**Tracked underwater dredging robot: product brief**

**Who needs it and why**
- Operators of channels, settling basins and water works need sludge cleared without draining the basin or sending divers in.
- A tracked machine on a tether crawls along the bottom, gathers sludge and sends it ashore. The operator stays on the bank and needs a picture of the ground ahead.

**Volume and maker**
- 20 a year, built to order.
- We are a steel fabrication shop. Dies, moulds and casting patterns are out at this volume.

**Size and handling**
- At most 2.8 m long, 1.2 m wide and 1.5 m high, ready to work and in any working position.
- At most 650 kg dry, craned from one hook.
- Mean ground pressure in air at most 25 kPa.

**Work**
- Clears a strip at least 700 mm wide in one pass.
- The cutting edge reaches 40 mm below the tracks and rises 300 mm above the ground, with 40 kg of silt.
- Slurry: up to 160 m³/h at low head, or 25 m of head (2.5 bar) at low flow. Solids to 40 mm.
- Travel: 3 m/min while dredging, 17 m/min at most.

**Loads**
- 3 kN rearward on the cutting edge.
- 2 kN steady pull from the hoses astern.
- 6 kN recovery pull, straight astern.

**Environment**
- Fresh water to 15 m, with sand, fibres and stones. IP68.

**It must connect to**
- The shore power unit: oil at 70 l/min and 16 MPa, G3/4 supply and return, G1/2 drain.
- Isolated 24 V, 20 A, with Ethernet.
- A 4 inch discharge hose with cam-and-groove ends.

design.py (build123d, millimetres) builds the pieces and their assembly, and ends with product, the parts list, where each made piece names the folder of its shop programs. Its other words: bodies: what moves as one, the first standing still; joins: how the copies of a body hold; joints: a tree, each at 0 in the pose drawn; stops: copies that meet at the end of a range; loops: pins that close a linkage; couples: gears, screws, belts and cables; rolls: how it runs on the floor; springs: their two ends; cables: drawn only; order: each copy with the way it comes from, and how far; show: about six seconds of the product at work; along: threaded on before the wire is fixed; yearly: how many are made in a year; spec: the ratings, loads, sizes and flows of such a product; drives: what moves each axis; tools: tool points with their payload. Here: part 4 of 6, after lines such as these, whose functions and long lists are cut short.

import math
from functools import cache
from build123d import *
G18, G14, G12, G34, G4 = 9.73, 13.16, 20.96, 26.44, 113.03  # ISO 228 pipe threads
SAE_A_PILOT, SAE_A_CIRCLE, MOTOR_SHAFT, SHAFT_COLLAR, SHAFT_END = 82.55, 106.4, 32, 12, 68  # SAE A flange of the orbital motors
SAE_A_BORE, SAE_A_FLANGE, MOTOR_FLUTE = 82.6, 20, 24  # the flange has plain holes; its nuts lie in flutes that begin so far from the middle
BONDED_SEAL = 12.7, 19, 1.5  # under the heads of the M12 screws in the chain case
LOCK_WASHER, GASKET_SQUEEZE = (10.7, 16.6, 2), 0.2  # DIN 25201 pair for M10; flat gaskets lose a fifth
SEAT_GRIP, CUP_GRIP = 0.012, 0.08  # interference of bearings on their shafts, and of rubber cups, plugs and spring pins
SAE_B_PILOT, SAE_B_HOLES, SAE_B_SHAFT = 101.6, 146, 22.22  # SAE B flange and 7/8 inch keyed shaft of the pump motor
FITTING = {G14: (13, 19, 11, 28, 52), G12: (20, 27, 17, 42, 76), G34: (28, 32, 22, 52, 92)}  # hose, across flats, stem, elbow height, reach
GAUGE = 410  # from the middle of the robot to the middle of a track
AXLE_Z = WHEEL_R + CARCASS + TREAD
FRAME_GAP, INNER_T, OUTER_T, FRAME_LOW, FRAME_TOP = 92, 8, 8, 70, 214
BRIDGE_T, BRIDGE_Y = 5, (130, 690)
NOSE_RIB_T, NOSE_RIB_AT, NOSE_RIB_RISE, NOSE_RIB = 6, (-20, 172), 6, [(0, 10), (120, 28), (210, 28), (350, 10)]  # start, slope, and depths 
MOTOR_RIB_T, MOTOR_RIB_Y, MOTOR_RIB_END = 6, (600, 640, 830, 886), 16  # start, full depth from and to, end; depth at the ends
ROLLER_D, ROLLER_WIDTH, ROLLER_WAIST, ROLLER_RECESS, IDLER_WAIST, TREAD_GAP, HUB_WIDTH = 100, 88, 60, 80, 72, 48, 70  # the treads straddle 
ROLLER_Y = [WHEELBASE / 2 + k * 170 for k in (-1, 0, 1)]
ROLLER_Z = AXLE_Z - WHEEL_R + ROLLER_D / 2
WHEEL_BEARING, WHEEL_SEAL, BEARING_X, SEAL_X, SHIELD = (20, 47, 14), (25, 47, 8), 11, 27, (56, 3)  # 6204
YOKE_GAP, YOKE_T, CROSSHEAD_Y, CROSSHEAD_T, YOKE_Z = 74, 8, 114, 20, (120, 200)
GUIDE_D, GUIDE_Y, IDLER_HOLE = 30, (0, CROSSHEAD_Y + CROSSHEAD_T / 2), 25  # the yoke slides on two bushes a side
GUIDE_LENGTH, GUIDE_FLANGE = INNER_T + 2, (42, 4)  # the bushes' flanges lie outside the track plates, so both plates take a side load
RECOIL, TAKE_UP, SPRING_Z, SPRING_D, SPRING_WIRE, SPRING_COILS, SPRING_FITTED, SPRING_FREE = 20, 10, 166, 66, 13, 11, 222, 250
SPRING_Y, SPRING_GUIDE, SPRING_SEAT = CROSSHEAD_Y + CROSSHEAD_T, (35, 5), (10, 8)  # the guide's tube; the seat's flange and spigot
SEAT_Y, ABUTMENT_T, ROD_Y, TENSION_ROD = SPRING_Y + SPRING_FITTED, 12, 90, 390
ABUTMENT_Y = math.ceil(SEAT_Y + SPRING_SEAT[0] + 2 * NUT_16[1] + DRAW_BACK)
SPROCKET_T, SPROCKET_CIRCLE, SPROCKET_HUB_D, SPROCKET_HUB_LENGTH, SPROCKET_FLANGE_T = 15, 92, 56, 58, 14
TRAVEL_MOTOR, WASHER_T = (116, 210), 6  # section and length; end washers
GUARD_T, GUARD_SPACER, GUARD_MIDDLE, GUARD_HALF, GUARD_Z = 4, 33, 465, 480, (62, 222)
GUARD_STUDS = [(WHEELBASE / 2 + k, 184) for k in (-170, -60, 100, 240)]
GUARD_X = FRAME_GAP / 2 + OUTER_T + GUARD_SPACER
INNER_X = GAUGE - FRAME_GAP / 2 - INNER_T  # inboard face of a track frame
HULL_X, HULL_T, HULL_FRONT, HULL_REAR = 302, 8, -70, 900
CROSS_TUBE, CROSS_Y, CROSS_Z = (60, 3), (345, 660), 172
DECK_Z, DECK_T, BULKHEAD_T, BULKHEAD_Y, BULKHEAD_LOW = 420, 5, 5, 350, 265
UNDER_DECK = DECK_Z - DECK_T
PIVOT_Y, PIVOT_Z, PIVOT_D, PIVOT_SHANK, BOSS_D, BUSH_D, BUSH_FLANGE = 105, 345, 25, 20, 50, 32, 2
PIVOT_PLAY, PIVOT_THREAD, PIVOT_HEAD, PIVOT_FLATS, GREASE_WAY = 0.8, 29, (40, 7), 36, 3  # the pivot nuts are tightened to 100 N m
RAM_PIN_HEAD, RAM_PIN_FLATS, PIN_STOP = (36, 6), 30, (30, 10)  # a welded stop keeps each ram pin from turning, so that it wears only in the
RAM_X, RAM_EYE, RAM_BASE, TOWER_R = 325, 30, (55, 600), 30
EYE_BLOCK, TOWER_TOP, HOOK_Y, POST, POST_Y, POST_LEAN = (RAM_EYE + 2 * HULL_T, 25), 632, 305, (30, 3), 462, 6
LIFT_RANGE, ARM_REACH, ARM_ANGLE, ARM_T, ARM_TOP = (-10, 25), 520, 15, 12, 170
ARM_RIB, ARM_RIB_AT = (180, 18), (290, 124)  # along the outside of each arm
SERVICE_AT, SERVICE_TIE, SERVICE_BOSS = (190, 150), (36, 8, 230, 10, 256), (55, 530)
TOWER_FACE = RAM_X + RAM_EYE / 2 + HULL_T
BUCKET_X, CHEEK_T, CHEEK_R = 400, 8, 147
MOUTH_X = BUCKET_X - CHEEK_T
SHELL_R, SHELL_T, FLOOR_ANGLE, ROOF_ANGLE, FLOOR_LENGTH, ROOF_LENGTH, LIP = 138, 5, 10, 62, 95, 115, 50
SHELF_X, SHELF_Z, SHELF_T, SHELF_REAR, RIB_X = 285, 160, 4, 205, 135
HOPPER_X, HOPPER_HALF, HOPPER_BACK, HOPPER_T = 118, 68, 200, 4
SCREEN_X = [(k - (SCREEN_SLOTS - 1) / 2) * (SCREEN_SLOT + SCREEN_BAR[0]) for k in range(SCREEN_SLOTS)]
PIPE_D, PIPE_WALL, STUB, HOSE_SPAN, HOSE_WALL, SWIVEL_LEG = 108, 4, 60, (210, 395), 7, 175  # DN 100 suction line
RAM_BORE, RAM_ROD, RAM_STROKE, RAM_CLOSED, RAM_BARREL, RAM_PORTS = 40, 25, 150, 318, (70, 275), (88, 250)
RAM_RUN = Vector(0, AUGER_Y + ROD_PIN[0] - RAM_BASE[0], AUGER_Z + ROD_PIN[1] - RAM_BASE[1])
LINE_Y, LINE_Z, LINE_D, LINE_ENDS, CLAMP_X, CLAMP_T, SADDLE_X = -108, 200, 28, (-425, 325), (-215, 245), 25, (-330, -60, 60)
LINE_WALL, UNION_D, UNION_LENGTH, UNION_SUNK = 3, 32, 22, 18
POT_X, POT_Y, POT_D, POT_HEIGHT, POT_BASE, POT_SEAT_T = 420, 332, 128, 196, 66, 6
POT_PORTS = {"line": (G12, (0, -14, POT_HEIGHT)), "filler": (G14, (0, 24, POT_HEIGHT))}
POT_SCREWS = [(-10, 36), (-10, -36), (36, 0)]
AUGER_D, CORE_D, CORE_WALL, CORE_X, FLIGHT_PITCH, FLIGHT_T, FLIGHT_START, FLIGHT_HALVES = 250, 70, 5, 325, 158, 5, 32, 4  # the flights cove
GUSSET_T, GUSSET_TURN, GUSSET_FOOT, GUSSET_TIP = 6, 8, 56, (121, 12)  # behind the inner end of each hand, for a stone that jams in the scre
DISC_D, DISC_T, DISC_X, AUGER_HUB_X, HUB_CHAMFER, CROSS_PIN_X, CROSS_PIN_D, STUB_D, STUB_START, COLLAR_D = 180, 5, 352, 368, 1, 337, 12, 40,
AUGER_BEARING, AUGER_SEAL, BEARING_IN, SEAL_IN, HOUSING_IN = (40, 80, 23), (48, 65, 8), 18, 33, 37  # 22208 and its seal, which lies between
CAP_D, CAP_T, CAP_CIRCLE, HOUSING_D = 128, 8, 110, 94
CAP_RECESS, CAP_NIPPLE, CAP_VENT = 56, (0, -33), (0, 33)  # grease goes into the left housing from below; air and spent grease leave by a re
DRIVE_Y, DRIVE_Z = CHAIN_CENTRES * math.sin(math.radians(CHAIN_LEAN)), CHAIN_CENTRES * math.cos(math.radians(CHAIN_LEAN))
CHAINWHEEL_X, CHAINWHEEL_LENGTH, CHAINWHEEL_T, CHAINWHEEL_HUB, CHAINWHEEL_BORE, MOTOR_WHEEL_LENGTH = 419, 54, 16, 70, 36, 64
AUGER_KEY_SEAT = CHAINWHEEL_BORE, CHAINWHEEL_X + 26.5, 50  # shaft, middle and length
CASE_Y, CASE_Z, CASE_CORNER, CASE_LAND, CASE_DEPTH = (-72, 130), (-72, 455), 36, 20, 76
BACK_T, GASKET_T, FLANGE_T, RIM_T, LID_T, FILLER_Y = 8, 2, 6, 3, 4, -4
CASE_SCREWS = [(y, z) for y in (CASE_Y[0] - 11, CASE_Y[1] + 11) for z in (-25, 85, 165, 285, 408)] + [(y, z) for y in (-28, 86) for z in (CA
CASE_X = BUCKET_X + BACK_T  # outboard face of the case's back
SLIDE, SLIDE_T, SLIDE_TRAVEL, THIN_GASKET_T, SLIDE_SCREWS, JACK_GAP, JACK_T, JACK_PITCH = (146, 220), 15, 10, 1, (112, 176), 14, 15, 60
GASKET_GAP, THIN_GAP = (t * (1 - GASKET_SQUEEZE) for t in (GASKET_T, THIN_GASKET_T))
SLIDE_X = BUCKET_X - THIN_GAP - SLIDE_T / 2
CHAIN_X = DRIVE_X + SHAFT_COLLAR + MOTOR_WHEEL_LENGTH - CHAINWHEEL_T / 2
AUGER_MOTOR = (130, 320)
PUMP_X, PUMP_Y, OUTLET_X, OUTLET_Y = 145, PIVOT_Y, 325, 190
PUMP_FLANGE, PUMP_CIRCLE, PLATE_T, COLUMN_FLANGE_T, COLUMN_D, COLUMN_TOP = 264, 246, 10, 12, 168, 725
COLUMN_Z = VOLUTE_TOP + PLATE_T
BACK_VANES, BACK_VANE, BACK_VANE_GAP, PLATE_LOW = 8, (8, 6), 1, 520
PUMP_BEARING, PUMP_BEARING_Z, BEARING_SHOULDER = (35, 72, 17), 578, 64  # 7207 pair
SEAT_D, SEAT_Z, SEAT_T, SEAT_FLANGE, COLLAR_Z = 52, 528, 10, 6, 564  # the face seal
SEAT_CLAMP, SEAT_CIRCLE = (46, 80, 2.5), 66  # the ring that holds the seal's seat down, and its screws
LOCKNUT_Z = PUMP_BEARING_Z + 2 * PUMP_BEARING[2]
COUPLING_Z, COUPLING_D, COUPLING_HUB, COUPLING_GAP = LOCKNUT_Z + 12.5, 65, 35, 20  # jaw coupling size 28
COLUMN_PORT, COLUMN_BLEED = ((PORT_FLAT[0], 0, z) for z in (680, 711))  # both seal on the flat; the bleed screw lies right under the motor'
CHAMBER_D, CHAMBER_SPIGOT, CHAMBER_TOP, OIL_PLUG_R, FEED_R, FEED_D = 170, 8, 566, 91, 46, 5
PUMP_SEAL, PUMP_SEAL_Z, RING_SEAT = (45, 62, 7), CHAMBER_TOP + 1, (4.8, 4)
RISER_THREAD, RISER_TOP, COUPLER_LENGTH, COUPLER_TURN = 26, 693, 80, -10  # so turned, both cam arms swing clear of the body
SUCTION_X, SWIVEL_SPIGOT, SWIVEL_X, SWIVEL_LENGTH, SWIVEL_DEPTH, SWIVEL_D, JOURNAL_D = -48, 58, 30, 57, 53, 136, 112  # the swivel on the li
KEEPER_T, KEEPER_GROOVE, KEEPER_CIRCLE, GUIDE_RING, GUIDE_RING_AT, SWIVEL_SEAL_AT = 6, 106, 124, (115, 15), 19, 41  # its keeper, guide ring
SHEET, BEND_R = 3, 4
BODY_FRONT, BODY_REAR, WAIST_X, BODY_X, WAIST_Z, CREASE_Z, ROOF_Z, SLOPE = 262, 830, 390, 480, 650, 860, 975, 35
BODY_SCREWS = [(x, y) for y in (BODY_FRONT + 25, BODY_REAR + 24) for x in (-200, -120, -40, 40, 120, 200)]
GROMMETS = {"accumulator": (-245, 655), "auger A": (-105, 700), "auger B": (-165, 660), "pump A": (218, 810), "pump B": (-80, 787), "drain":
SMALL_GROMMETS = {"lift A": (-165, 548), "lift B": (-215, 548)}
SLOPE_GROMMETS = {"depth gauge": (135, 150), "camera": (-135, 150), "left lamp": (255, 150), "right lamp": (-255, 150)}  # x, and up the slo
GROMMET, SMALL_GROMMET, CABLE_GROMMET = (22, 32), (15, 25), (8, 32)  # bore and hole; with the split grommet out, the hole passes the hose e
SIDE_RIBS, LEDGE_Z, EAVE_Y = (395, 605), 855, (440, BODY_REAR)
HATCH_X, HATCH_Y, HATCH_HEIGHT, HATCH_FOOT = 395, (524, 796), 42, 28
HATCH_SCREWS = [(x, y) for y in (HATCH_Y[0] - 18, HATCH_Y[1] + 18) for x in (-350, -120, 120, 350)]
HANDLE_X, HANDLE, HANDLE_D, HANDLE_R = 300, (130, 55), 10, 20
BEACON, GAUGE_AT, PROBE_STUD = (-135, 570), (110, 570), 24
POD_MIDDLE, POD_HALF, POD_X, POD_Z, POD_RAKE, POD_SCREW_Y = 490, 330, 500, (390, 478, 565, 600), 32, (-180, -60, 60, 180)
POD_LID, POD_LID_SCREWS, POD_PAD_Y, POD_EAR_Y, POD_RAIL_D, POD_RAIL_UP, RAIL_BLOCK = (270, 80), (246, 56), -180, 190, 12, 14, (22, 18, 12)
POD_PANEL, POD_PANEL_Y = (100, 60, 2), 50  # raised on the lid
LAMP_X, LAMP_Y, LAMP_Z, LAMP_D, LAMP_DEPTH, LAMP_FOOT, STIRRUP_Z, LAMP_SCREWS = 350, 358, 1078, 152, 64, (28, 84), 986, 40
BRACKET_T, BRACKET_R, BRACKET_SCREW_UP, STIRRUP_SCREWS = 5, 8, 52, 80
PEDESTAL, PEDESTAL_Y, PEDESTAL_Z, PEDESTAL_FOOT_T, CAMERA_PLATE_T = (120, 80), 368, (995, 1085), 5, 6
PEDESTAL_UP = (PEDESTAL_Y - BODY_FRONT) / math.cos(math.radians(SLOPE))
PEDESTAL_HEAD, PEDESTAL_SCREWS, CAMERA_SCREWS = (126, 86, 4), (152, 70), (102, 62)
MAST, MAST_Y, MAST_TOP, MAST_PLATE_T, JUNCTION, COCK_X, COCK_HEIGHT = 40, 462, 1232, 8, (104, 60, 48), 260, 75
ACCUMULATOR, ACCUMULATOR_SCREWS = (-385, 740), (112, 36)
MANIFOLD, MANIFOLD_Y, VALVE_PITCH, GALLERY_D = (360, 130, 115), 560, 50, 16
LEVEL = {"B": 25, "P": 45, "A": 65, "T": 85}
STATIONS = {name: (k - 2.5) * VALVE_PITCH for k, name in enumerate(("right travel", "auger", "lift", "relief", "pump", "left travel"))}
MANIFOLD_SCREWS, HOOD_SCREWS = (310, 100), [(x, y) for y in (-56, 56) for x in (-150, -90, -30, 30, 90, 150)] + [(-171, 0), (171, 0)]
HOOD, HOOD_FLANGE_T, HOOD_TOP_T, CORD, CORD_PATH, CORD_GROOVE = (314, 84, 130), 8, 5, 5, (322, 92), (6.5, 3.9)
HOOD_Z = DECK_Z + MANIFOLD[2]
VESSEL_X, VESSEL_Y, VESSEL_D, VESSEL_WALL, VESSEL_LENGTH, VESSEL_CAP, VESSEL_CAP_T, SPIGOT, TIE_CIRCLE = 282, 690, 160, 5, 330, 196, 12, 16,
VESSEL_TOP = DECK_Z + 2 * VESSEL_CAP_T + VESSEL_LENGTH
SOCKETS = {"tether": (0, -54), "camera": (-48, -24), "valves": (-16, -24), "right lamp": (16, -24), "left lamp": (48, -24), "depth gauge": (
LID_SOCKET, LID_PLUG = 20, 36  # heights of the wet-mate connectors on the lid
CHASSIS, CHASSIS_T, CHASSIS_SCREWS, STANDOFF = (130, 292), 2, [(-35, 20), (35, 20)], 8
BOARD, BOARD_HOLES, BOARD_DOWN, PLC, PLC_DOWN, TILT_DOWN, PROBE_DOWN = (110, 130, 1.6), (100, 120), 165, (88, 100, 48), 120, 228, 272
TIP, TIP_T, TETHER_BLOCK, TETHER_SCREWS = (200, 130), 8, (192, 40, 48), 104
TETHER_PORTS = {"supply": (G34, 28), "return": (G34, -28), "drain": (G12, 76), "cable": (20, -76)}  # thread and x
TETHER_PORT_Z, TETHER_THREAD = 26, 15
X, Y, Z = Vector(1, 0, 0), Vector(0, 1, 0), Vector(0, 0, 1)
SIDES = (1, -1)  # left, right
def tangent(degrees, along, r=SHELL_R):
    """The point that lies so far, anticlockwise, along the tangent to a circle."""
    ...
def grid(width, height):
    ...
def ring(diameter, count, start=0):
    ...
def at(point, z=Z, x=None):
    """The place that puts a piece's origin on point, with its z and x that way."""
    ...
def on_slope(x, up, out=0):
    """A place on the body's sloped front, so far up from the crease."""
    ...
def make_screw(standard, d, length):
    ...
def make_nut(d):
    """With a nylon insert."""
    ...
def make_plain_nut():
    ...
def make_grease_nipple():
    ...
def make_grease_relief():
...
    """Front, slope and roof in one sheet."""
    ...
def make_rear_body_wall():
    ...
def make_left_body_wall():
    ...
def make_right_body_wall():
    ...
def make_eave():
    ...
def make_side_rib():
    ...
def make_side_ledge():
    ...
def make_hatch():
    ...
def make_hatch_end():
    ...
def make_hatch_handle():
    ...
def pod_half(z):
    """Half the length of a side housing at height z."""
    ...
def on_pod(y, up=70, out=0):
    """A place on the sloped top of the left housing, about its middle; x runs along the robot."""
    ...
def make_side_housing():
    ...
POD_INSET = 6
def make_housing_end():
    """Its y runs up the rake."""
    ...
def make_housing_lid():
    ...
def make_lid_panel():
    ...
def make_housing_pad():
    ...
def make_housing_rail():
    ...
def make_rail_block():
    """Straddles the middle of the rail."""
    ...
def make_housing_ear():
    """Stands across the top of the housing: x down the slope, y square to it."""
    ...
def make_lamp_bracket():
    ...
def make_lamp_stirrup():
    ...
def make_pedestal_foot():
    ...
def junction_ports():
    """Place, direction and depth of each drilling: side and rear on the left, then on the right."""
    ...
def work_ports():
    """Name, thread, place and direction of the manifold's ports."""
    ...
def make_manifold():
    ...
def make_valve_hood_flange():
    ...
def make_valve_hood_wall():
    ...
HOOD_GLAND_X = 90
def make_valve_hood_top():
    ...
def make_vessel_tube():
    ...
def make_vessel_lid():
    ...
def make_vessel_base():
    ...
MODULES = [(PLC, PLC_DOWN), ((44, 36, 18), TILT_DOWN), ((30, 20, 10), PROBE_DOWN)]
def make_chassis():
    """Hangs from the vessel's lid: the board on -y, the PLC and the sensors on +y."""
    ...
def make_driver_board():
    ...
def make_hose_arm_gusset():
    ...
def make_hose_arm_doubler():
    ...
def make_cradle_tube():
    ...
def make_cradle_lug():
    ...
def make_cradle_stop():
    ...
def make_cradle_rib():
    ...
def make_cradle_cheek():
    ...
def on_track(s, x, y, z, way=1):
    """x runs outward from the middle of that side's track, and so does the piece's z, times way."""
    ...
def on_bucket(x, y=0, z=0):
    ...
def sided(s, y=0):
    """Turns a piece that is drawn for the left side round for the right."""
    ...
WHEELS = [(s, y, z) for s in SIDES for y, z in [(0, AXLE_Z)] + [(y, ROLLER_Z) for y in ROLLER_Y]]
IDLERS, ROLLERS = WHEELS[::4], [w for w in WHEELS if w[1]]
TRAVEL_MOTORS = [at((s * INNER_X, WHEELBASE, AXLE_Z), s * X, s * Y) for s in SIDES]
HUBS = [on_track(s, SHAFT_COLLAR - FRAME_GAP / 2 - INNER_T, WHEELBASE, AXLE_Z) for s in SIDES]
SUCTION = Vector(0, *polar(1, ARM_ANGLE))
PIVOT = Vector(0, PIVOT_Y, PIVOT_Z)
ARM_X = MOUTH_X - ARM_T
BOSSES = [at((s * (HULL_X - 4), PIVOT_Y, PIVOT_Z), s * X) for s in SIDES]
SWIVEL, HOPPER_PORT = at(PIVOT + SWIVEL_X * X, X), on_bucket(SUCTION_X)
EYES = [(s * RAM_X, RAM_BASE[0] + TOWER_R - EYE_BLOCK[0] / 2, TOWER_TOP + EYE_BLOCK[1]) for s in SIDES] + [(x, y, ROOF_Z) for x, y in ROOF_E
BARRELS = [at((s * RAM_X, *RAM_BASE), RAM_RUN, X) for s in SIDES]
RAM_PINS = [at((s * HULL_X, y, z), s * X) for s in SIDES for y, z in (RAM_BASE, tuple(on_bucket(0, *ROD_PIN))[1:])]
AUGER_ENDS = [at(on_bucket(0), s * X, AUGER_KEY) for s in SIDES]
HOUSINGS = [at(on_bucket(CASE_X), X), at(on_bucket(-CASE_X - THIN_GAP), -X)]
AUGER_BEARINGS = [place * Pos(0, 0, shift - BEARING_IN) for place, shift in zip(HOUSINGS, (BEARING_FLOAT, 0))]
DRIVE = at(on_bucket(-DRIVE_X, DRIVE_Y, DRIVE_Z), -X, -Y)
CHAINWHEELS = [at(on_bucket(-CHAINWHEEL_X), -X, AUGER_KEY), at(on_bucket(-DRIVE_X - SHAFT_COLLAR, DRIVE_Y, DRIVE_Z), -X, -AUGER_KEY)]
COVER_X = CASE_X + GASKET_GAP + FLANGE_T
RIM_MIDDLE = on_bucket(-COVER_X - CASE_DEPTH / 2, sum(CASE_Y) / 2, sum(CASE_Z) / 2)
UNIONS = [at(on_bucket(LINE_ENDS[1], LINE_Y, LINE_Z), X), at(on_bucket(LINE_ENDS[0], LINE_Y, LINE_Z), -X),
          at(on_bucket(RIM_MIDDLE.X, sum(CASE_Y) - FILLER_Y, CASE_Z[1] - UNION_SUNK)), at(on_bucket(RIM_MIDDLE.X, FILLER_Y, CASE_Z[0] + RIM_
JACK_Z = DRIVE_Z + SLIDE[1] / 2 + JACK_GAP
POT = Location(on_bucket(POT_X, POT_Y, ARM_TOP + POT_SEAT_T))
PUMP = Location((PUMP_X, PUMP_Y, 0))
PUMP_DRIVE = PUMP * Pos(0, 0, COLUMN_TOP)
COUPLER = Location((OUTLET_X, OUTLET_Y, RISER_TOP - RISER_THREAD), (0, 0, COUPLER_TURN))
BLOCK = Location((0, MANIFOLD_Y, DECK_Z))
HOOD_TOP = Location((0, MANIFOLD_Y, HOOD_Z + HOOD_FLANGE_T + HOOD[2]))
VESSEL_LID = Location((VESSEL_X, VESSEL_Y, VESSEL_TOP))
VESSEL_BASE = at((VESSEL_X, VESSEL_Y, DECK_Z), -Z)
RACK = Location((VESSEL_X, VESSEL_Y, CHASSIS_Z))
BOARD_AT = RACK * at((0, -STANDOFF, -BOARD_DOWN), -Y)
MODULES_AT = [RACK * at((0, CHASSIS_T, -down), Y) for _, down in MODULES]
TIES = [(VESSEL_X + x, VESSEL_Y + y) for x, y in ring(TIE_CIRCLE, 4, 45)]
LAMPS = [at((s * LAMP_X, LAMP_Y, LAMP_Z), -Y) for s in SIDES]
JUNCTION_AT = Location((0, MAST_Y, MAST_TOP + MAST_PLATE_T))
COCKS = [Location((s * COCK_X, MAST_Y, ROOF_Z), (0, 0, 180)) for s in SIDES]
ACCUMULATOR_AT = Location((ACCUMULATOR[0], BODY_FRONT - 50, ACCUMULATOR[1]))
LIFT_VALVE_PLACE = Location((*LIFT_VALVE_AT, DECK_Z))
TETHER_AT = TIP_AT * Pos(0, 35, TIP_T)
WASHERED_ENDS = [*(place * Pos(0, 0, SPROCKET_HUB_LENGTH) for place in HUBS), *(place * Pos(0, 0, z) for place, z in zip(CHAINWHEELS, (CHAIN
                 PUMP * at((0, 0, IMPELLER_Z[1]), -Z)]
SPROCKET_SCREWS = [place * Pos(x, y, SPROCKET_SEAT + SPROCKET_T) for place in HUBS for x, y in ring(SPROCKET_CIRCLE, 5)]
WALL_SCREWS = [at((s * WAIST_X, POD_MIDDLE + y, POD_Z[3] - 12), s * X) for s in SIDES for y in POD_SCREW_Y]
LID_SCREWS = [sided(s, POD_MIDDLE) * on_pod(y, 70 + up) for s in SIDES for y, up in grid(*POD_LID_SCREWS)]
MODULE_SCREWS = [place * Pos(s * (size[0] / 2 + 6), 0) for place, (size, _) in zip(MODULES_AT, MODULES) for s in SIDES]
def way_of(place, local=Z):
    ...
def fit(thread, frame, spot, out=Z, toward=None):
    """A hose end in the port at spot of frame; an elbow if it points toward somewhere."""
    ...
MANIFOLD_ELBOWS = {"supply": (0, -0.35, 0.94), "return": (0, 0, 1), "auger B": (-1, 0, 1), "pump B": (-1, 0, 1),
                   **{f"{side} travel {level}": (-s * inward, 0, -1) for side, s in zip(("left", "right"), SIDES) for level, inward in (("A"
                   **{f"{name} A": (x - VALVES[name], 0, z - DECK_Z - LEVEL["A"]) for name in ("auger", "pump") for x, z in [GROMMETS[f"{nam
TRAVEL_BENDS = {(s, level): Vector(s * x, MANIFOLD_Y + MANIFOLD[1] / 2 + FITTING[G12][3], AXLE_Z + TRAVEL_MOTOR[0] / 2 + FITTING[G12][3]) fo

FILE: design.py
ENDS = {
    **{name: fit(thread, BLOCK, spot, way, MANIFOLD_ELBOWS.get(name)) for name, thread, spot, way in work_ports() if name != "vent"},
    **{f"{side} motor {level}": fit(G12, motor, spot, Y, TRAVEL_BENDS[s, level] - (motor * Pos(spot + Y * FITTING[G12][3])).position)
       for side, s, motor in zip(("left", "right"), SIDES, TRAVEL_MOTORS) for level, spot in zip("AB"[::s], motor_ports(*TRAVEL_MOTOR))},
    **{f"auger motor {level}": fit(G12, DRIVE, spot, Y) for level, spot in zip("AB", motor_ports(*AUGER_MOTOR))},  # upright, so that the hoses flex in the plane of the lift
    "auger motor drain": fit(G14, DRIVE, (0, AUGER_MOTOR[0] / 2, 76 - AUGER_MOTOR[1]), Y, (1, 0, 0)),
    "case back": fit(G14, Location(), on_bucket(-BUCKET_X, *CASE_PORT), X, (0, 0.5, 0.87)),
    "line left": fit(G12, UNIONS[0], (0, 0, UNION_LENGTH), Z, (0, 0.6, 0.8)),
    "line right": fit(G12, UNIONS[1], (0, 0, UNION_LENGTH), Z, (0, 0, 1)),
    "case top": fit(G12, UNIONS[2], (0, 0, UNION_LENGTH), Z, (-0.21, -1, 0)),
    "pot line": fit(G12, POT, POT_PORTS["line"][1], Z, (-0.3, -0.95, 0)),
    "column": fit(G14, PUMP, COLUMN_PORT, -X, (0, -1, 0)),
    **{f"pump motor {name}": fit(size, PUMP_DRIVE, spot, way, toward) for (name, (size, spot, way)), toward in zip(PUMP_PORTS.items(), ((0.94, 0, 0.34), (-1, 0, -0.08), -Z, -Y))},
    **{f"lift valve {name}": fit(G14, LIFT_VALVE_PLACE, spot, way, (0, 1, 0) if "in" in name else (0, 0, 1) if "right" in name else (0.5, 0, 0.87)) for name, (spot, way) in LIFT_PORTS.items()},
    **{f"{side} ram {level}": fit(G14, barrel, (0, 36, z), Y, (-s, 0, 0)) for side, s, barrel in zip(("left", "right"), SIDES, BARRELS) for level, z in zip("AB", RAM_PORTS)},
    "accumulator top": fit(G12, ACCUMULATOR_AT, (0, 0, 72), Z, (0.87, -0.5, 0)),
    **{f"{line} {name}": fit(G34, frame, spot, way) for line, s, cock in zip(("supply", "return"), SIDES, COCKS) for name, frame, spot, way in (
        ("under cock", cock, (0, 0, -16), -Z), ("over cock", cock, (0, 0, COCK_HEIGHT), Z), ("mast side", JUNCTION_AT, *junction_ports()[1 - s][:2]),
        ("mast rear", JUNCTION_AT, *junction_ports()[2 - s][:2]))},
    **{f"{line} tether": fit(size, TETHER_AT, (x, -TETHER_BLOCK[1] / 2, TETHER_PORT_Z), -Y) for line, (size, x) in TETHER_PORTS.items() if line != "cable"},
}
END_KINDS = {(G14, False): "Small hose end", (G14, True): "Small hose elbow", (G12, False): "Hose end", (G12, True): "Hose elbow", (G34, False): "Large hose end", (G34, True): "Large hose elbow"}


def on_tether_block(line, way=1):
    return TETHER_AT * at((TETHER_PORTS[line][1], way * TETHER_BLOCK[1] / 2, TETHER_PORT_Z), way * Y)


def ends_of(thread, elbow):
    return {name: place for name, (size, place, bent) in ENDS.items() if (size, bent) == (thread, elbow)}


if __name__ == "__main__":
    cap, hexagon, button = (lambda d, length, standard=standard: make_screw(standard, d, length) for standard in ("ISO4762", "ISO4017", "ISO7380"))
    (belt, inner_plate, outer_plate, bridge, abutment, yoke_leg, crosshead, guide_bush, sprocket, sprocket_hub, guard, hull_side, tower, pivot_pin, pivot_bush, ram_pin, eye, cheek, arm, ram_lug, gusset, rib,
     hopper_end, line_clamp, clamp_cap, saddle, union, hose_clamp, barrel, rod, auger_hub, housing, rim, valve_wall, eave, side_rib, ledge, hatch_end, pod, pod_end, pod_lid, pod_pad,
     pod_ear, lamp_bracket, stirrup, lamp, optics, mask, boom_gusset, cradle_tube, cradle_lug, cradle_cheek, motor_rib, spring_seat,
     post, eye_block, keeper, screen_bar, pin_stop, cradle_stop, cradle_rib, lid_socket, lid_plug, handle, rail_block, nose_rib, flight_gusset, arm_rib, lid_panel, doubler) = (make() for make in (
        make_track_belt, make_inner_track_plate, make_outer_track_plate, make_track_bridge, make_spring_abutment, make_yoke_leg, make_crosshead, make_guide_bush, make_track_sprocket, make_sprocket_hub, make_track_guard, make_hull_side,
        make_tower, make_pivot_pin, make_pivot_bush, make_ram_pin, make_lifting_eye, make_cheek, make_lift_arm, make_ram_lug, make_shelf_gusset, make_shelf_rib, make_hopper_end, make_line_clamp, make_clamp_cap,
        make_line_saddle, make_union, make_hose_clamp, make_ram_barrel, make_ram_rod, make_auger_hub, make_bearing_housing, make_case_rim, make_valve_hood_wall, make_eave,
        make_side_rib, make_side_ledge, make_hatch_end, make_side_housing, make_housing_end, make_housing_lid, make_housing_pad, make_housing_ear, make_lamp_bracket, make_lamp_stirrup, make_lamp, make_lamp_optics, make_lamp_mask,
        make_hose_arm_gusset, make_cradle_tube, make_cradle_lug, make_cradle_cheek, make_motor_rib, make_spring_seat, make_lifting_post, make_eye_block, make_swivel_keeper, make_screen_bar, make_pin_stop,
        make_cradle_stop, make_cradle_rib, make_lid_socket, make_lid_plug, make_hatch_handle, make_rail_block, make_nose_rib, make_flight_gusset, make_arm_rib, make_lid_panel, make_hose_arm_doubler))
    assembly = Compound(children=[
        Location((0, 0, DECK_Z)) * make_deck(),  # Deck-1
        *[Location((s * (HULL_X + HULL_T / 2), 0, 0)) * hull_side for s in SIDES],  # Hull side
        *[Location((s * (RAM_X + RAM_EYE / 2 + HULL_T / 2), 0, 0)) * tower for s in SIDES],  # Tower
        *[at((-INNER_X, y, CROSS_Z), X) * make_cross_tube() for y in CROSS_Y],  # Cross tube
        Location((0, BULKHEAD_Y, 0)) * make_bulkhead(),  # Bulkhead-1
        Location((0, HULL_REAR, 0)) * make_transom(),  # Transom-1
        *[place * make_pivot_boss() for place in BOSSES],  # Pivot boss
        at((PUMP_X, PIVOT_Y, PIVOT_Z), Z, -X) * make_inlet_riser(),  # Inlet riser-1
        at((PUMP_X, PIVOT_Y, PIVOT_Z), -X, Z) * make_inlet_leg(),  # Inlet leg-1
        SWIVEL * make_swivel_socket(),  # Swivel socket-1
        SWIVEL * Pos(0, 0, SWIVEL_SEAL_AT) * make_o_ring(JOURNAL_D - 1, 5),  # Swivel seal-1
        SWIVEL * Pos(0, 0, GUIDE_RING_AT + 0.1) * make_circlip(JOURNAL_D + 0.1, *GUIDE_RING),  # Swivel guide ring-1
        *[SWIVEL * Rot(0, 0, turn) * keeper for turn in (0, 180)],  # Swivel keeper
        *[SWIVEL * at((x, y, -KEEPER_T), -Z) * cap(6, 16) for x, y in ring(KEEPER_CIRCLE, 4, 45)],  # Keeper screw
        *[at((s * (HULL_X + HULL_T / 2), POST_Y, DECK_Z), (s * math.tan(math.radians(POST_LEAN)), 0, 1), (s, 0, -math.tan(math.radians(POST_LEAN)))) * post for s in SIDES],  # Lifting post
        *[Location((x, y, z - SHEET * (z == ROOF_Z))) * eye_block for x, y, z in EYES],  # Eye block
        *[at((x, y, z), Z, (HOOK_Y - y, x, 0)) * eye for x, y, z in EYES],  # Lifting eye

        *[Location((s * GAUGE, 0, AXLE_Z)) * belt for s in SIDES],  # Track belt
        *[Location((s * (INNER_X + INNER_T / 2), 0, 0)) * inner_plate for s in SIDES],  # Inner track plate
        *[Location((s * (GAUGE + FRAME_GAP / 2 + OUTER_T / 2), 0, 0)) * outer_plate for s in SIDES],  # Outer track plate
        *[at((s * INNER_X, 0, z), -s * Z, -s * X) * motor_rib for s in SIDES for z in (FRAME_LOW + MOTOR_RIB_T / 2, FRAME_TOP - MOTOR_RIB_T / 2)],  # Motor rib
        *[Location((s * GAUGE + k * (FRAME_GAP / 2 + OUTER_T), *NOSE_RIB_AT), (NOSE_RIB_RISE, 90 - 90 * k, 0)) * nose_rib for s in SIDES for k in (s, -s)],  # Nose rib
        *[Location((s * GAUGE, sum(BRIDGE_Y) / 2, FRAME_TOP)) * bridge for s in SIDES],  # Track bridge
        *[Location((s * GAUGE, ABUTMENT_Y, 0)) * abutment for s in SIDES],  # Spring abutment
        *[Location((s * GAUGE + k * (YOKE_GAP + YOKE_T) / 2, 0, 0)) * yoke_leg for s in SIDES for k in SIDES],  # Yoke leg
        *[Location((s * GAUGE, CROSSHEAD_Y, 0)) * crosshead for s in SIDES],  # Crosshead
        *[at((s * GAUGE, SPRING_Y, SPRING_Z), Y) * make_spring_guide() for s in SIDES],  # Spring guide
        *[at((s * GAUGE, SPRING_Y, SPRING_Z), Y) * make_recoil_spring() for s in SIDES],  # Recoil spring
        *[at((s * GAUGE, SEAT_Y, SPRING_Z), Y) * spring_seat for s in SIDES],  # Spring seat
        *[at((s * GAUGE, ROD_Y, SPRING_Z), -Y) * make_rod(16, TENSION_ROD) for s in SIDES],  # Tension rod
        *[at((s * GAUGE, CROSSHEAD_Y, SPRING_Z), -Y) * make_nut(16) for s in SIDES],  # Tension nut
        *[at((s * GAUGE, SEAT_Y + SPRING_SEAT[0], SPRING_Z), Y) * make_plain_nut() for s in SIDES],  # Seat nut
        *[at((s * GAUGE, y, SPRING_Z), way) * make_plain_nut() for s in SIDES for y, way in ((ABUTMENT_Y, -Y), (ABUTMENT_Y + ABUTMENT_T, Y))],  # Adjuster nut
        *[on_track(s, k * (YOKE_GAP / 2 + YOKE_T), y, AXLE_Z, k) * guide_bush for s in SIDES for y in GUIDE_Y for k in SIDES],  # Guide bush
        *[on_track(s, k * (YOKE_GAP / 2 + YOKE_T + GUIDE_LENGTH + GUIDE_FLANGE[1]), y, AXLE_Z, k) * cap(10, 40) for s in SIDES for y in GUIDE_Y for k in SIDES],  # Idler screw
        *[on_track(s, 0, y, z) * make_idler() for s, y, z in IDLERS],  # Idler
        *[on_track(s, 0, y, z) * make_idler_axle() for s, y, z in IDLERS],  # Idler axle
        *[on_track(s, k * (BEARING_X + WHEEL_BEARING[2]), y, z, k) * make_idler_sleeve() for s, y, z in IDLERS for k in SIDES],  # Idler sleeve
        *[on_track(s, 0, y, z) * make_roller() for s, y, z in ROLLERS],  # Roller
        *[on_track(s, 0, y, z) * make_roller_axle() for s, y, z in ROLLERS],  # Roller axle
        *[on_track(s, k * (BEARING_X + WHEEL_BEARING[2]), y, z, k) * make_roller_sleeve() for s, y, z in ROLLERS for k in SIDES],  # Roller sleeve
        *[on_track(s, k * BEARING_X, y, z, k) * make_inner_ring(*WHEEL_BEARING) for s, y, z in WHEELS for k in SIDES],  # Wheel bearing inner
        *[on_track(s, k * BEARING_X, y, z, k) * make_outer_ring(*WHEEL_BEARING) for s, y, z in WHEELS for k in SIDES],  # Wheel bearing outer
        *[on_track(s, k * (BEARING_X + WHEEL_BEARING[2]), y, z, k) * make_circlip(41, 49.5, 1.75) for s, y, z in WHEELS for k in SIDES],  # Wheel circlip

        *[on_track(s, k * SEAL_X, y, z, k) * make_lip_seal(*WHEEL_SEAL) for s, y, z in WHEELS for k in SIDES],  # Wheel seal
        *[on_track(s, 0, y, z) * at((0, (ROLLER_WAIST if y else IDLER_WAIST) / 2, 0), Y) * make_plug(G18) for s, y, z in WHEELS],  # Wheel plug
        *[on_track(s, -FRAME_GAP / 2 - INNER_T, y, z, -1) * hexagon(10, 25) for s, y, z in ROLLERS],  # Inner roller screw
        *[on_track(s, GUARD_X + GUARD_T, y, z) * button(10, 60) for s, y, z in ROLLERS],  # Outer roller screw
        *[on_track(s, GUARD_X + GUARD_T, y, z) * button(8, 45) for s in SIDES for y, z in GUARD_STUDS],  # Guard screw
        *[on_track(s, GUARD_X - GUARD_SPACER, y, z) * make_guard_spacer() for s in SIDES for y, z in GUARD_STUDS + [(y, ROLLER_Z) for y in ROLLER_Y]],  # Guard spacer
        *[Location((s * (GAUGE + GUARD_X + GUARD_T / 2), 0, 0)) * guard for s in SIDES],  # Track guard
        *[place * make_orbital_motor(*TRAVEL_MOTOR) for place in TRAVEL_MOTORS],  # Travel motor
        *[place * Pos(0, 0, -SHAFT_COLLAR) * make_motor_shaft() for place in HUBS],  # Travel motor shaft
        *[place * Pos(x, y, INNER_T) * cap(12, 45) for place in TRAVEL_MOTORS for x, y in ring(SAE_A_CIRCLE, 4, 45)],  # Travel motor screw
        *[place * at((x, y, -SAE_A_FLANGE), -Z) * make_nut(12) for place in TRAVEL_MOTORS for x, y in ring(SAE_A_CIRCLE, 4, 45)],  # Travel motor nut
        *[place * sprocket_hub for place in HUBS],  # Sprocket hub
        *[place * Pos(0, 0, SPROCKET_SEAT + SPROCKET_T / 2) * sprocket for place in HUBS],  # Track sprocket
        *[place * make_ring(*LOCK_WASHER) for place in SPROCKET_SCREWS],  # Sprocket lock washer
        *[place * Pos(0, 0, LOCK_WASHER[2]) * hexagon(10, 30) for place in SPROCKET_SCREWS],  # Sprocket screw
        *[place * make_end_washer() for place in WASHERED_ENDS],  # End washer
        *[place * Pos(0, 0, WASHER_T) * make_ring(*LOCK_WASHER) for place in WASHERED_ENDS],  # End lock washer
        *[place * Pos(0, 0, WASHER_T + LOCK_WASHER[2]) * hexagon(10, 25) for place in WASHERED_ENDS],  # End screw
        *[place * at((0, TRAVEL_MOTOR[0] / 2, 76 - TRAVEL_MOTOR[1]), Y) * make_plug(G14) for place in TRAVEL_MOTORS],  # Motor plug

        *[Location(on_bucket(s * (BUCKET_X - CHEEK_T / 2))) * cheek for s in SIDES],  # Cheek
        Location(on_bucket(0)) * make_bucket_shell(),  # Bucket shell-1
        Location(on_bucket(0, *tangent(FLOOR, -FLOOR_LENGTH - LIP)), (FLOOR_ANGLE, 0, 0)) * make_bucket_lip(),  # Bucket lip-1
        Location(on_bucket(0)) * make_floor_rib(),  # Floor rib-1
        *[Location(on_bucket((a + b) / 2), (ARM_ANGLE, 0, 0)) * screen_bar for a, b in zip(SCREEN_X, SCREEN_X[1:])],  # Screen bar
        *[Location(on_bucket(s * (ARM_X + ARM_T / 2))) * arm for s in SIDES],  # Lift arm
        *[Location(on_bucket(s * MOUTH_X, *ARM_RIB_AT), (0, 90 - 90 * s, 0)) * arm_rib for s in SIDES],  # Arm rib
        at((-TOWER_FACE, *SERVICE_BOSS), -X) * make_service_boss(),  # Service boss-1
        Location(on_bucket(-MOUTH_X - SERVICE_TIE[1] / 2, *SERVICE_AT)) * make_service_tie(),  # Service tie-1
        *[at(spot, -X) * hexagon(12, 25) for spot in (on_bucket(-MOUTH_X - SERVICE_TIE[1], *SERVICE_AT), (0.5 - MOUTH_X, *SERVICE_BOSS))],  # Service screw
        at(on_bucket(-MOUTH_X - SERVICE_TIE[1], SERVICE_AT[0] + SERVICE_TIE[4], SERVICE_AT[1]), -X) * hexagon(8, 20),  # Stow screw-1
        *[Location(on_bucket(s * RAM_X + k * (RAM_EYE + HULL_T) / 2)) * ram_lug for s in SIDES for k in SIDES],  # Ram lug
        Location(on_bucket(0)) * make_shelf(),  # Shelf-1
        *[Location(on_bucket(s * RIB_X)) * gusset for s in SIDES],  # Shelf gusset
        *[Location(on_bucket(s * RIB_X)) * rib for s in SIDES],  # Shelf rib
        Location(on_bucket(0), (ARM_ANGLE, 0, 0)) * make_hopper(),  # Hopper-1
        *[Location(on_bucket(s * (HOPPER_X + HOPPER_T / 2)), (ARM_ANGLE, 0, 0)) * hopper_end for s in SIDES],  # Hopper end
        at(HOPPER_PORT + SUCTION * HOPPER_BACK, SUCTION) * make_port_stub(),  # Port stub-1
        at(HOPPER_PORT + SUCTION * HOSE_SPAN[0], SUCTION) * make_ring(PIPE_D, PIPE_D + 2 * HOSE_WALL, HOSE_SPAN[1] - HOSE_SPAN[0]),  # Suction hose-1
        *[at(HOPPER_PORT + SUCTION * u, SUCTION) * hose_clamp for u in (HOSE_SPAN[0] + 16, HOSE_SPAN[1] - 36)],  # Hose clamp
        at(PIVOT + SUCTION_X * X, -SUCTION, X) * make_swivel_leg(),  # Swivel leg-1
        at(PIVOT + SUCTION_X * X, X, -SUCTION) * make_swivel_spigot(),  # Swivel spigot-1
        SWIVEL * make_swivel_journal(),  # Swivel journal-1
        *[at(PIVOT + s * ARM_X * X, s * X) * pivot_bush for s in SIDES],  # Pivot bush
        *[place * at((0, 0, BOSS_LENGTH), -Z) * pivot_pin for place in BOSSES],  # Pivot pin
        *[place * at((0, 0, 0), -Z) * make_ring(21, 37, 3) for place in BOSSES],  # Pivot washer
        *[place * at((0, 0, -3), -Z) * make_nut(20) for place in BOSSES],  # Pivot nut
        *[place * Pos(0, 0, BOSS_LENGTH + PIVOT_JOURNAL + PIVOT_HEAD[1]) * make_grease_nipple() for place in BOSSES],  # Grease nipple
        *[place * barrel for place in BARRELS],  # Ram barrel
        *[place * Pos(0, 0, RAM_RUN.length) * rod for place in BARRELS],  # Ram rod
        *[place * ram_pin for place in RAM_PINS],  # Ram pin
        *[place * Pos(0, -way_of(place).X * ((RAM_PIN_FLATS + PIN_STOP[1]) / 2 + 0.3)) * pin_stop for place in RAM_PINS],  # Pin stop
        *[place * Pos(0, 0, RAM_GRIP + 0.05) * make_circlip(23.9, 30, 1.2) for place in RAM_PINS],  # Ram circlip
        *[Location(on_bucket(x)) * line_clamp for x in CLAMP_X],  # Line clamp
        *[Location(on_bucket(x, LINE_Y, LINE_Z)) * clamp_cap for x in CLAMP_X],  # Clamp cap
        *[Location(on_bucket(x, LINE_Y + s * CLAMP_SCREW, LINE_Z + 22)) * cap(8, 35) for x in CLAMP_X for s in SIDES],  # Clamp screw
        *[Location(on_bucket(x)) * saddle for x in SADDLE_X],  # Line saddle
        at(on_bucket(LINE_ENDS[0], LINE_Y, LINE_Z), X) * make_rigid_line(),  # Rigid line-1
        *[place * union for place in UNIONS],  # Union
        UNIONS[3] * Pos(0, 0, UNION_LENGTH) * make_plug(G12),  # Drain plug-1
        POT * Pos(0, 0, -POT_SEAT_T) * make_compensator_seat(),  # Compensator seat-1
        POT * make_compensator(),  # Compensator-1
        POT * make_compensator_base(),  # Compensator base-1
        POT * Pos(POT_PORTS["filler"][1]) * make_socket(G14, 22, 36),  # Fill coupling-1
        *[POT * at((x, y, -POT_SEAT_T), -Z) * hexagon(8, 20) for x, y in POT_SCREWS],  # Compensator screw

        AUGER_ENDS[0] * Pos(0, 0, -CORE_X) * make_auger_tube(),  # Auger tube-1
        *[AUGER_ENDS[0] * Location((0, 0, FLIGHT_START + k * FLIGHT_PITCH / 2), (0, 0, 180 * k)) * make_right_hand_flight() for k in range(FLIGHT_HALVES)],  # Right-hand flight
        *[AUGER_ENDS[1] * Location((0, 0, FLIGHT_START + k * FLIGHT_PITCH / 2), (0, 0, 180 * k)) * make_left_hand_flight() for k in range(FLIGHT_HALVES)],  # Left-hand flight
        *[place * Location((0, 0, FLIGHT_START + FLIGHT_PITCH * GUSSET_TURN / 360), (0, 0, s * GUSSET_TURN)) * flight_gusset for s, place in zip(SIDES, AUGER_ENDS)],  # Flight gusset
        *[place * Pos(0, 0, DISC_X) * make_auger_disc() for place in AUGER_ENDS],  # Auger disc
        *[place * auger_hub for place in AUGER_ENDS],  # Auger hub
        AUGER_ENDS[0] * make_idle_stub_shaft(),  # Idle stub shaft-1
        AUGER_ENDS[1] * make_drive_stub_shaft(),  # Drive stub shaft-1
        *[place * at((0, -CORE_D / 2, CROSS_PIN_X), Y) * make_ring(7, CROSS_PIN_D + CUP_GRIP, CORE_D) for place in AUGER_ENDS],  # Cross pin
        *[place * housing for place in HOUSINGS],  # Bearing housing
        *[place * Pos(0, 0, -SEAL_IN) * make_lip_seal(*AUGER_SEAL) for place in HOUSINGS],  # Auger seal
        *[place * Pos(0, 0, AUGER_SEAL[2] - SEAL_IN) * make_circlip(57, 68, 2.5) for place in HOUSINGS],  # Seal circlip
        *[place * make_inner_ring(*AUGER_BEARING) for place in AUGER_BEARINGS],  # Auger bearing inner
        *[place * make_outer_ring(*AUGER_BEARING) for place in AUGER_BEARINGS],  # Auger bearing outer
        *[place * Pos(0, 0, AUGER_BEARING[2]) * make_circlip(37.5, 47, 1.75) for place in AUGER_BEARINGS],  # Auger circlip
        *[place * Pos(0, 0, z) * make_housing_gasket() for place, z in zip(HOUSINGS, (CAP_T + THIN_GAP / 2, -THIN_GAP / 2))],  # Housing gasket
        HOUSINGS[0] * Pos(0, 0, CAP_T + THIN_GAP) * make_bearing_cap(),  # Bearing cap-1
        HOUSINGS[0] * Pos(*CAP_NIPPLE, 2 * CAP_T + THIN_GAP) * make_grease_nipple(),  # Grease nipple-3
        HOUSINGS[0] * Pos(*CAP_VENT, 2 * CAP_T + THIN_GAP) * make_grease_relief(),  # Grease relief-1
        HOUSINGS[1] * Pos(0, 0, CAP_T) * make_bearing_retainer(),  # Bearing retainer-1
        *[HOUSINGS[0] * Pos(x, y, 2 * CAP_T + THIN_GAP) * hexagon(8, 30) for x, y in ring(CAP_CIRCLE, 4, 45)],  # Cap screw
        *[HOUSINGS[1] * Pos(x, y, 2 * CAP_T) * hexagon(8, 30) for x, y in ring(CAP_CIRCLE, 4, 45)],  # Retainer screw
        AUGER_ENDS[1] * Pos(0, 0, AUGER_KEY_SEAT[1]) * make_key(*AUGER_KEY_SEAT[::2]),  # Auger key-1
        CHAINWHEELS[0] * make_chain_sprocket(),  # Chain sprocket-1
        CHAINWHEELS[1] * make_motor_sprocket(),  # Motor sprocket-1
        CHAINWHEELS[0] * Location((0, 0, CHAIN_X - CHAINWHEEL_X), (0, 0, -90)) * make_chain(),  # Chain-1
        DRIVE * make_orbital_motor(*AUGER_MOTOR),  # Auger motor-1
        CHAINWHEELS[1] * Pos(0, 0, -SHAFT_COLLAR) * make_motor_shaft(),  # Auger motor shaft-1
        DRIVE * Pos(0, 0, THIN_GAP / 2) * make_motor_gasket(),  # Motor gasket-1
        *[DRIVE * Pos(x, y, THIN_GAP + SLIDE_T) * make_ring(*BONDED_SEAL) for x, y in ring(SAE_A_CIRCLE, 4, 45)],  # Bonded washer
        *[DRIVE * Pos(x, y, THIN_GAP + SLIDE_T + BONDED_SEAL[2]) * cap(12, 55) for x, y in ring(SAE_A_CIRCLE, 4, 45)],  # Auger motor screw
        *[DRIVE * at((x, y, -SAE_A_FLANGE), -Z) * make_nut(12) for x, y in ring(SAE_A_CIRCLE, 4, 45)],  # Auger motor nut
        Location(on_bucket(-SLIDE_X, DRIVE_Y, DRIVE_Z)) * make_motor_slide(),  # Motor slide-1
        Location(on_bucket(THIN_GAP / 2 - BUCKET_X, DRIVE_Y, DRIVE_Z)) * make_slide_gasket(),  # Slide gasket-1
        *[DRIVE * at((x, y, THIN_GAP), -Z) * make_ring(8.4, 16, 1.6) for x, y in grid(*SLIDE_SCREWS)],  # Slide washer
        *[DRIVE * at((x, y, THIN_GAP - 1.6), -Z) * hexagon(8, 25) for x, y in grid(*SLIDE_SCREWS)],  # Slide screw
        Location(on_bucket(-BUCKET_X, DRIVE_Y, JACK_Z)) * make_jack_block(),  # Jack block-1
        *[Location(on_bucket(-SLIDE_X, DRIVE_Y + s * JACK_PITCH / 2, JACK_Z + JACK_T)) * cap(8, 45) for s in SIDES],  # Jack screw
        Location(on_bucket(-CASE_X)) * make_case_back(),  # Case back-1
        Location(on_bucket(BUCKET_X)) * make_bearing_pad(),  # Bearing pad-1
        Location(on_bucket(-CASE_X - (GASKET_GAP + GASKET_T) / 2)) * make_case_gasket(),  # Case gasket-1
        Location(on_bucket(-COVER_X)) * make_case_flange(),  # Case flange-1
        *[Location(RIM_MIDDLE, turn) * rim for turn in ((0, 0, 180), (0, 180, 0))],  # Case rim
        Location(on_bucket(-COVER_X - CASE_DEPTH - LID_T)) * make_case_lid(),  # Case lid-1
        *[at(on_bucket(-COVER_X, y, z), -X) * cap(6, 14) for y, z in CASE_SCREWS],  # Case screw
        at(on_bucket(-BUCKET_X, *CASE_BLEED), X) * make_bleed_screw(),  # Bleed screw-1

        PUMP * make_volute(),  # Volute-1
        PUMP * make_wear_plate(),  # Wear plate-1
        PUMP * make_impeller(),  # Impeller-1
        *[PUMP * at((x, y, UNDER_DECK), -Z) * hexagon(10, 30) for x, y in ring(PUMP_CIRCLE, 4, 45)],  # Pump screw
        PUMP * make_pump_back_plate(),  # Pump back plate-1
        PUMP * Pos(0, 0, PLATE_LOW + 6) * make_o_ring(201, 3),  # Back plate seal-1
        PUMP * make_pump_column(),  # Pump column-1
        *[PUMP * Pos(x, y, COLUMN_Z + COLUMN_FLANGE_T) * cap(8, 35) for x, y in ring(PUMP_CIRCLE, 8, 2.5)],  # Column screw
        *[PUMP * place * Pos(0, 0, -0.5) * make_plug(G14) for place in OIL_PLUGS],  # Oil plug
        PUMP * at((0, FEED_R, CHAMBER_TOP), -Z) * make_plug(G18),  # Barrier check valve-1
        PUMP * at(COLUMN_BLEED, -X) * make_bleed_screw(),  # Bleed screw-2
        PUMP * Pos(0, 0, COLUMN_Z + RING_SEAT[1] / 2) * make_o_ring(CHAMBER_D - 1, 3),  # Column seal-1
        PUMP * Pos(0, 0, COLUMN_TOP - RING_SEAT[1] / 2) * make_o_ring(101, 3),  # Pilot seal-1
        PUMP * make_pump_shaft(),  # Pump shaft-1
        PUMP * Pos(0, 0, SEAT_Z) * make_face_seal_seat(),  # Face seal seat-1
        PUMP * Pos(0, 0, SEAT_Z + SEAT_FLANGE) * make_seat_clamp(),  # Seat clamp-1
        *[PUMP * Pos(x, y, SEAT_Z + SEAT_FLANGE + SEAT_CLAMP[2]) * cap(4, 8) for x, y in ring(SEAT_CIRCLE, 4)],  # Seat screw
        PUMP * Pos(0, 0, PUMP_SEAL_Z) * make_lip_seal(*PUMP_SEAL),  # Pump lip seal-1
        PUMP * Pos(0, 0, SEAT_Z + SEAT_T) * make_ring(PUMP_BEARING[0] - CUP_GRIP, 50, COLLAR_Z - SEAT_Z - SEAT_T),  # Face seal rotor-1
        *[PUMP * Pos(0, 0, PUMP_BEARING_Z + k * PUMP_BEARING[2]) * make_inner_ring(PUMP_BEARING[0] - SEAT_GRIP, *PUMP_BEARING[1:]) for k in range(2)],  # Pump bearing inner
        *[PUMP * Pos(0, 0, PUMP_BEARING_Z + k * PUMP_BEARING[2]) * make_outer_ring(*PUMP_BEARING) for k in range(2)],  # Pump bearing outer
        PUMP * Pos(0, 0, LOCKNUT_Z) * make_circlip(63, 75, 2.5),  # Pump circlip-1
        PUMP * Pos(0, 0, LOCKNUT_Z) * make_locknut(),  # Pump locknut-1
        PUMP * Pos(0, 0, PUMP_KEYS[0][1]) * make_key(*PUMP_KEYS[0][::2]),  # Impeller key-1
        PUMP * Pos(0, 0, PUMP_KEYS[1][1]) * make_key(*PUMP_KEYS[1][::2]),  # Coupling key-1
        PUMP * Pos(0, 0, COUPLING_Z) * make_pump_coupling(),  # Pump coupling-1
        PUMP_DRIVE * make_pump_motor(),  # Pump motor-1
        PUMP_DRIVE * make_pump_motor_cover(),  # Pump motor cover-1
        *[PUMP_DRIVE * Rot(0, 0, 45 + k * 90) * make_pump_motor_handle() for k in range(4)],  # Pump motor handle
        PUMP_DRIVE * make_pump_motor_shaft(),  # Pump motor shaft-1
        *[PUMP_DRIVE * Pos(0, s * SAE_B_HOLES / 2, 16) * cap(12, 35) for s in SIDES],  # Pump motor screw
        Location((OUTLET_X, OUTLET_Y, RISER_LOW)) * make_outlet_riser(),  # Outlet riser-1
        COUPLER * make_coupler(),  # Outlet coupler-1
        COUPLER * Pos(0, 0, RISER_THREAD + 6) * make_hose_tail(),  # Hose tail-1

        BLOCK * make_manifold(),  # Manifold-1
        *[BLOCK * at((x, y, -DECK_T), -Z) * hexagon(8, 20) for x, y in grid(*MANIFOLD_SCREWS)],  # Manifold screw
        BLOCK * at((MANIFOLD[0] / 2, 0, LEVEL["T"]), X) * make_return_relief_valve(),  # Return relief valve-1
        *[BLOCK * Pos(STATIONS[name], 0, MANIFOLD[2]) * make_cartridge() for name in ("right travel", "lift", "left travel")],  # Proportional valve
        BLOCK * Pos(STATIONS["auger"], 0, MANIFOLD[2]) * make_cartridge(),  # Auger valve-1
        BLOCK * Pos(STATIONS["pump"], 0, MANIFOLD[2]) * make_cartridge(),  # Pump valve-1
        BLOCK * Pos(STATIONS["relief"], 0, MANIFOLD[2]) * make_cartridge(False),  # Relief valve-1
        BLOCK * Pos(0, 0, MANIFOLD[2] - CORD_GROOVE[1] + CORD / 2) * make_hood_cord(),  # Hood seal-1
        BLOCK * Pos(0, 0, MANIFOLD[2]) * make_valve_hood_flange(),  # Valve hood flange-1
        *[sided(s, MANIFOLD_Y) * Pos(0, 0, HOOD_Z + HOOD_FLANGE_T) * valve_wall for s in SIDES],  # Valve hood wall
        HOOD_TOP * make_valve_hood_top(),  # Valve hood top-1
        *[BLOCK * Pos(x, y, MANIFOLD[2] + HOOD_FLANGE_T) * cap(6, 16) for x, y in HOOD_SCREWS],  # Valve hood screw
        *[VESSEL_LID * Pos(x, y) * lid_socket for x, y in SOCKETS.values()],  # Lid socket
        *[VESSEL_LID * Pos(x, y, LID_SOCKET) * lid_plug for x, y in SOCKETS.values()],  # Lid plug
        HOOD_TOP * Pos(HOOD_GLAND_X, 0, HOOD_TOP_T) * make_gland(),  # Cable gland-1
        on_tether_block("cable", -1) * make_gland(),  # Cable gland-2
        LIFT_VALVE_PLACE * make_lift_valve(),  # Lift valve-1
        *[LIFT_VALVE_PLACE * at((s * 35, 0, -DECK_T), -Z) * hexagon(8, 20) for s in SIDES],  # Lift valve screw
        VESSEL_BASE * make_vessel_base(),  # Vessel base-1
        Location((VESSEL_X, VESSEL_Y, DECK_Z + VESSEL_CAP_T)) * make_vessel_tube(),  # Vessel tube-1
        VESSEL_LID * make_vessel_lid(),  # Vessel lid-1
        *[place * Pos(0, 0, 7.5 - VESSEL_CAP_T - SPIGOT) * make_o_ring(143, 4) for place in (VESSEL_BASE, VESSEL_LID)],  # Vessel seal
        *[Location((x, y, VESSEL_TOP + 10)) * make_rod(8, 380) for x, y in TIES],  # Tie rod
        *[at((x, y, z), way) * make_nut(8) for z, way in ((VESSEL_TOP, Z), (UNDER_DECK, -Z)) for x, y in TIES],  # Tie nut
        RACK * make_chassis(),  # Chassis-1
        *[RACK * at((x, y, -CHASSIS_T), -Z) * cap(5, 10) for x, y in CHASSIS_SCREWS],  # Chassis screw
        *[BOARD_AT * Pos(x, y, -STANDOFF - CHASSIS_T) * make_ring(3, 4.2, STANDOFF + CHASSIS_T) for x, y in grid(*BOARD_HOLES)],  # Standoff
        BOARD_AT * make_driver_board(),  # Driver board-1
        *[BOARD_AT * Pos(x, y, BOARD[2]) * cap(3, 8) for x, y in grid(*BOARD_HOLES)],  # Board screw
        MODULES_AT[0] * make_module(*MODULES[0][0]),  # PLC-1
        MODULES_AT[1] * make_module(*MODULES[1][0]),  # Tilt sensor-1
        MODULES_AT[2] * make_module(*MODULES[2][0]),  # Leak probe-1

        *[place * at((0, 0, -CHASSIS_T), -Z) * make_clinch_nut(4) for place in MODULE_SCREWS],  # Module nut
        *[place * Pos(0, 0, 3) * cap(4, 8) for place in MODULE_SCREWS],  # Module screw

        Location() * make_body_front_and_roof(),  # Body front and roof-1
        Location() * make_left_body_wall(),  # Left body wall-1
        Location() * make_right_body_wall(),  # Right body wall-1
        Location() * make_rear_body_wall(),  # Rear body wall-1
        *[sided(s, sum(EAVE_Y) / 2) * Pos(BODY_X, 0, ROOF_Z - SHEET) * eave for s in SIDES],  # Eave
        *[sided(s, y) * Pos(BODY_X, 0, 0) * side_rib for s in SIDES for y in SIDE_RIBS],  # Side rib
        *[Location((s * (BODY_X + 8), sum(SIDE_RIBS) / 2, LEDGE_Z)) * ledge for s in SIDES],  # Side ledge
        *[at((x, y, UNDER_DECK), -Z) * hexagon(6, 12) for x, y in BODY_SCREWS[:6]],  # Body screw
        *[Location((x, y, DECK_Z + SHEET)) * hexagon(6, 16) for x, y in BODY_SCREWS[6:]],  # Rear body screw
        *[at((x, y, UNDER_DECK), -Z) * make_nut(6) for x, y in BODY_SCREWS[6:]],  # Rear body nut
        *[place * at((0, 0, -SHEET), -Z) * make_clinch_nut(6) for place in sum(BODY_NUTS.values(), [])],  # Body nut
        *[place * at((0, 0, -SHEET), -Z) * make_clinch_nut(6) for place in WALL_SCREWS],  # Wall nut
        *[place * at((0, 0, -SHEET), -Z) * make_clinch_nut(6) for place in LID_SCREWS],  # Lid nut
        *[at((x, BODY_FRONT, z), -Y) * make_grommet(*GROMMET) for x, z in GROMMETS.values()],  # Grommet
        *[at((x, BODY_FRONT, z), -Y) * make_grommet(*SMALL_GROMMET) for x, z in SMALL_GROMMETS.values()],  # Small grommet
        *[on_slope(x, up) * make_grommet(*CABLE_GROMMET) for x, up in SLOPE_GROMMETS.values()],  # Cable grommet
        ACCUMULATOR_AT * make_accumulator(),  # Accumulator-1
        *[ACCUMULATOR_AT * at((x, 44, z), -Y) * cap(6, 14) for x, z in grid(*ACCUMULATOR_SCREWS)],  # Accumulator screw
        Location((0, 0, ROOF_Z)) * make_hatch(),  # Hatch-1
        *[Location((s * (HATCH_X + SHEET / 2), 0, ROOF_Z)) * hatch_end for s in SIDES],  # Hatch end
        *[Location((s * HANDLE_X, sum(HATCH_Y) / 2, ROOF_Z + HATCH_HEIGHT)) * handle for s in SIDES],  # Hatch handle
        *[Location((x, y, ROOF_Z + SHEET)) * hexagon(6, 10) for x, y in HATCH_SCREWS],  # Hatch screw
        Location((*BEACON, ROOF_Z + HATCH_HEIGHT)) * make_probe(44, 200),  # Beacon-1
        Location((*GAUGE_AT, ROOF_Z + HATCH_HEIGHT)) * make_probe(50, 140),  # Depth gauge-1
        *[at((x, y, ROOF_Z + HATCH_HEIGHT - SHEET), -Z) * make_nut(16) for x, y in (BEACON, GAUGE_AT)],  # Instrument nut
        *[sided(s, POD_MIDDLE) * pod for s in SIDES],  # Side housing
        *[sided(s, POD_MIDDLE) * Location((0, k * (POD_HALF - POD_INSET), POD_Z[0]), (90 + k * POD_RAKE, 0, 0)) * pod_end for s in SIDES for k in SIDES],  # Housing end
        *[sided(s, POD_MIDDLE) * on_pod(0) * pod_lid for s in SIDES],  # Housing lid
        *[sided(s, POD_MIDDLE) * on_pod(s * POD_PANEL_Y, out=SHELL_T) * lid_panel for s in SIDES],  # Lid panel
        *[sided(s, POD_MIDDLE) * on_pod(s * POD_PAD_Y) * pod_pad for s in SIDES],  # Housing pad
        *[sided(s, POD_MIDDLE) * on_pod(s * POD_EAR_Y) * at((0, 0, 0), -X, -Y) * pod_ear for s in SIDES],  # Housing ear
        *[sided(s, POD_MIDDLE) * on_pod(15 - pod_half(POD_Z[1]), POD_RAIL_UP, POD_RAIL_D / 2) * at((0, 0, 0), X) * make_housing_rail() for s in SIDES],  # Housing rail
        *[sided(s, POD_MIDDLE) * on_pod(0, POD_RAIL_UP) * rail_block for s in SIDES],  # Rail block
        *[place * Pos(0, 0, SHELL_T) * button(6, 12) for place in LID_SCREWS],  # Lid screw
        *[place * Pos(0, 0, SHEET) * hexagon(6, 10) for place in WALL_SCREWS],  # Housing screw

        *[Location((s * LAMP_X, 0, 0)) * lamp_bracket for s in SIDES],  # Lamp bracket
        *[on_slope(s * LAMP_X + k * LAMP_SCREWS / 2, BRACKET_SCREW_UP, BRACKET_T) * hexagon(6, 12) for s in SIDES for k in SIDES],  # Bracket screw
        *[Location((s * LAMP_X, LAMP_Y, STIRRUP_Z)) * stirrup for s in SIDES],  # Lamp stirrup
        *[Location((s * LAMP_X + k * STIRRUP_SCREWS / 2, LAMP_Y, STIRRUP_Z + BRACKET_T)) * cap(5, 10) for s in SIDES for k in SIDES],  # Stirrup screw
        *[place * lamp for place in LAMPS],  # Lamp
        *[place * optics for place in LAMPS],  # Lamp optics
        *[place * mask for place in LAMPS],  # Lamp mask
        *[place * Pos(0, 0, LAMP_DEPTH / 2 - 1) * make_ring(0, 106, 4) for place in LAMPS],  # Lamp glass
        *[place * at((k * (LAMP_D / 2 + 1 + BRACKET_T), 0, 0), k * X) * hexagon(8, 16) for place in LAMPS for k in SIDES],  # Tilt screw
        on_slope(0, PEDESTAL_UP) * make_pedestal_foot(),  # Pedestal foot-1
        *[on_slope(x, PEDESTAL_UP + up, PEDESTAL_FOOT_T) * hexagon(6, 12) for x, up in grid(*PEDESTAL_SCREWS)],  # Pedestal screw
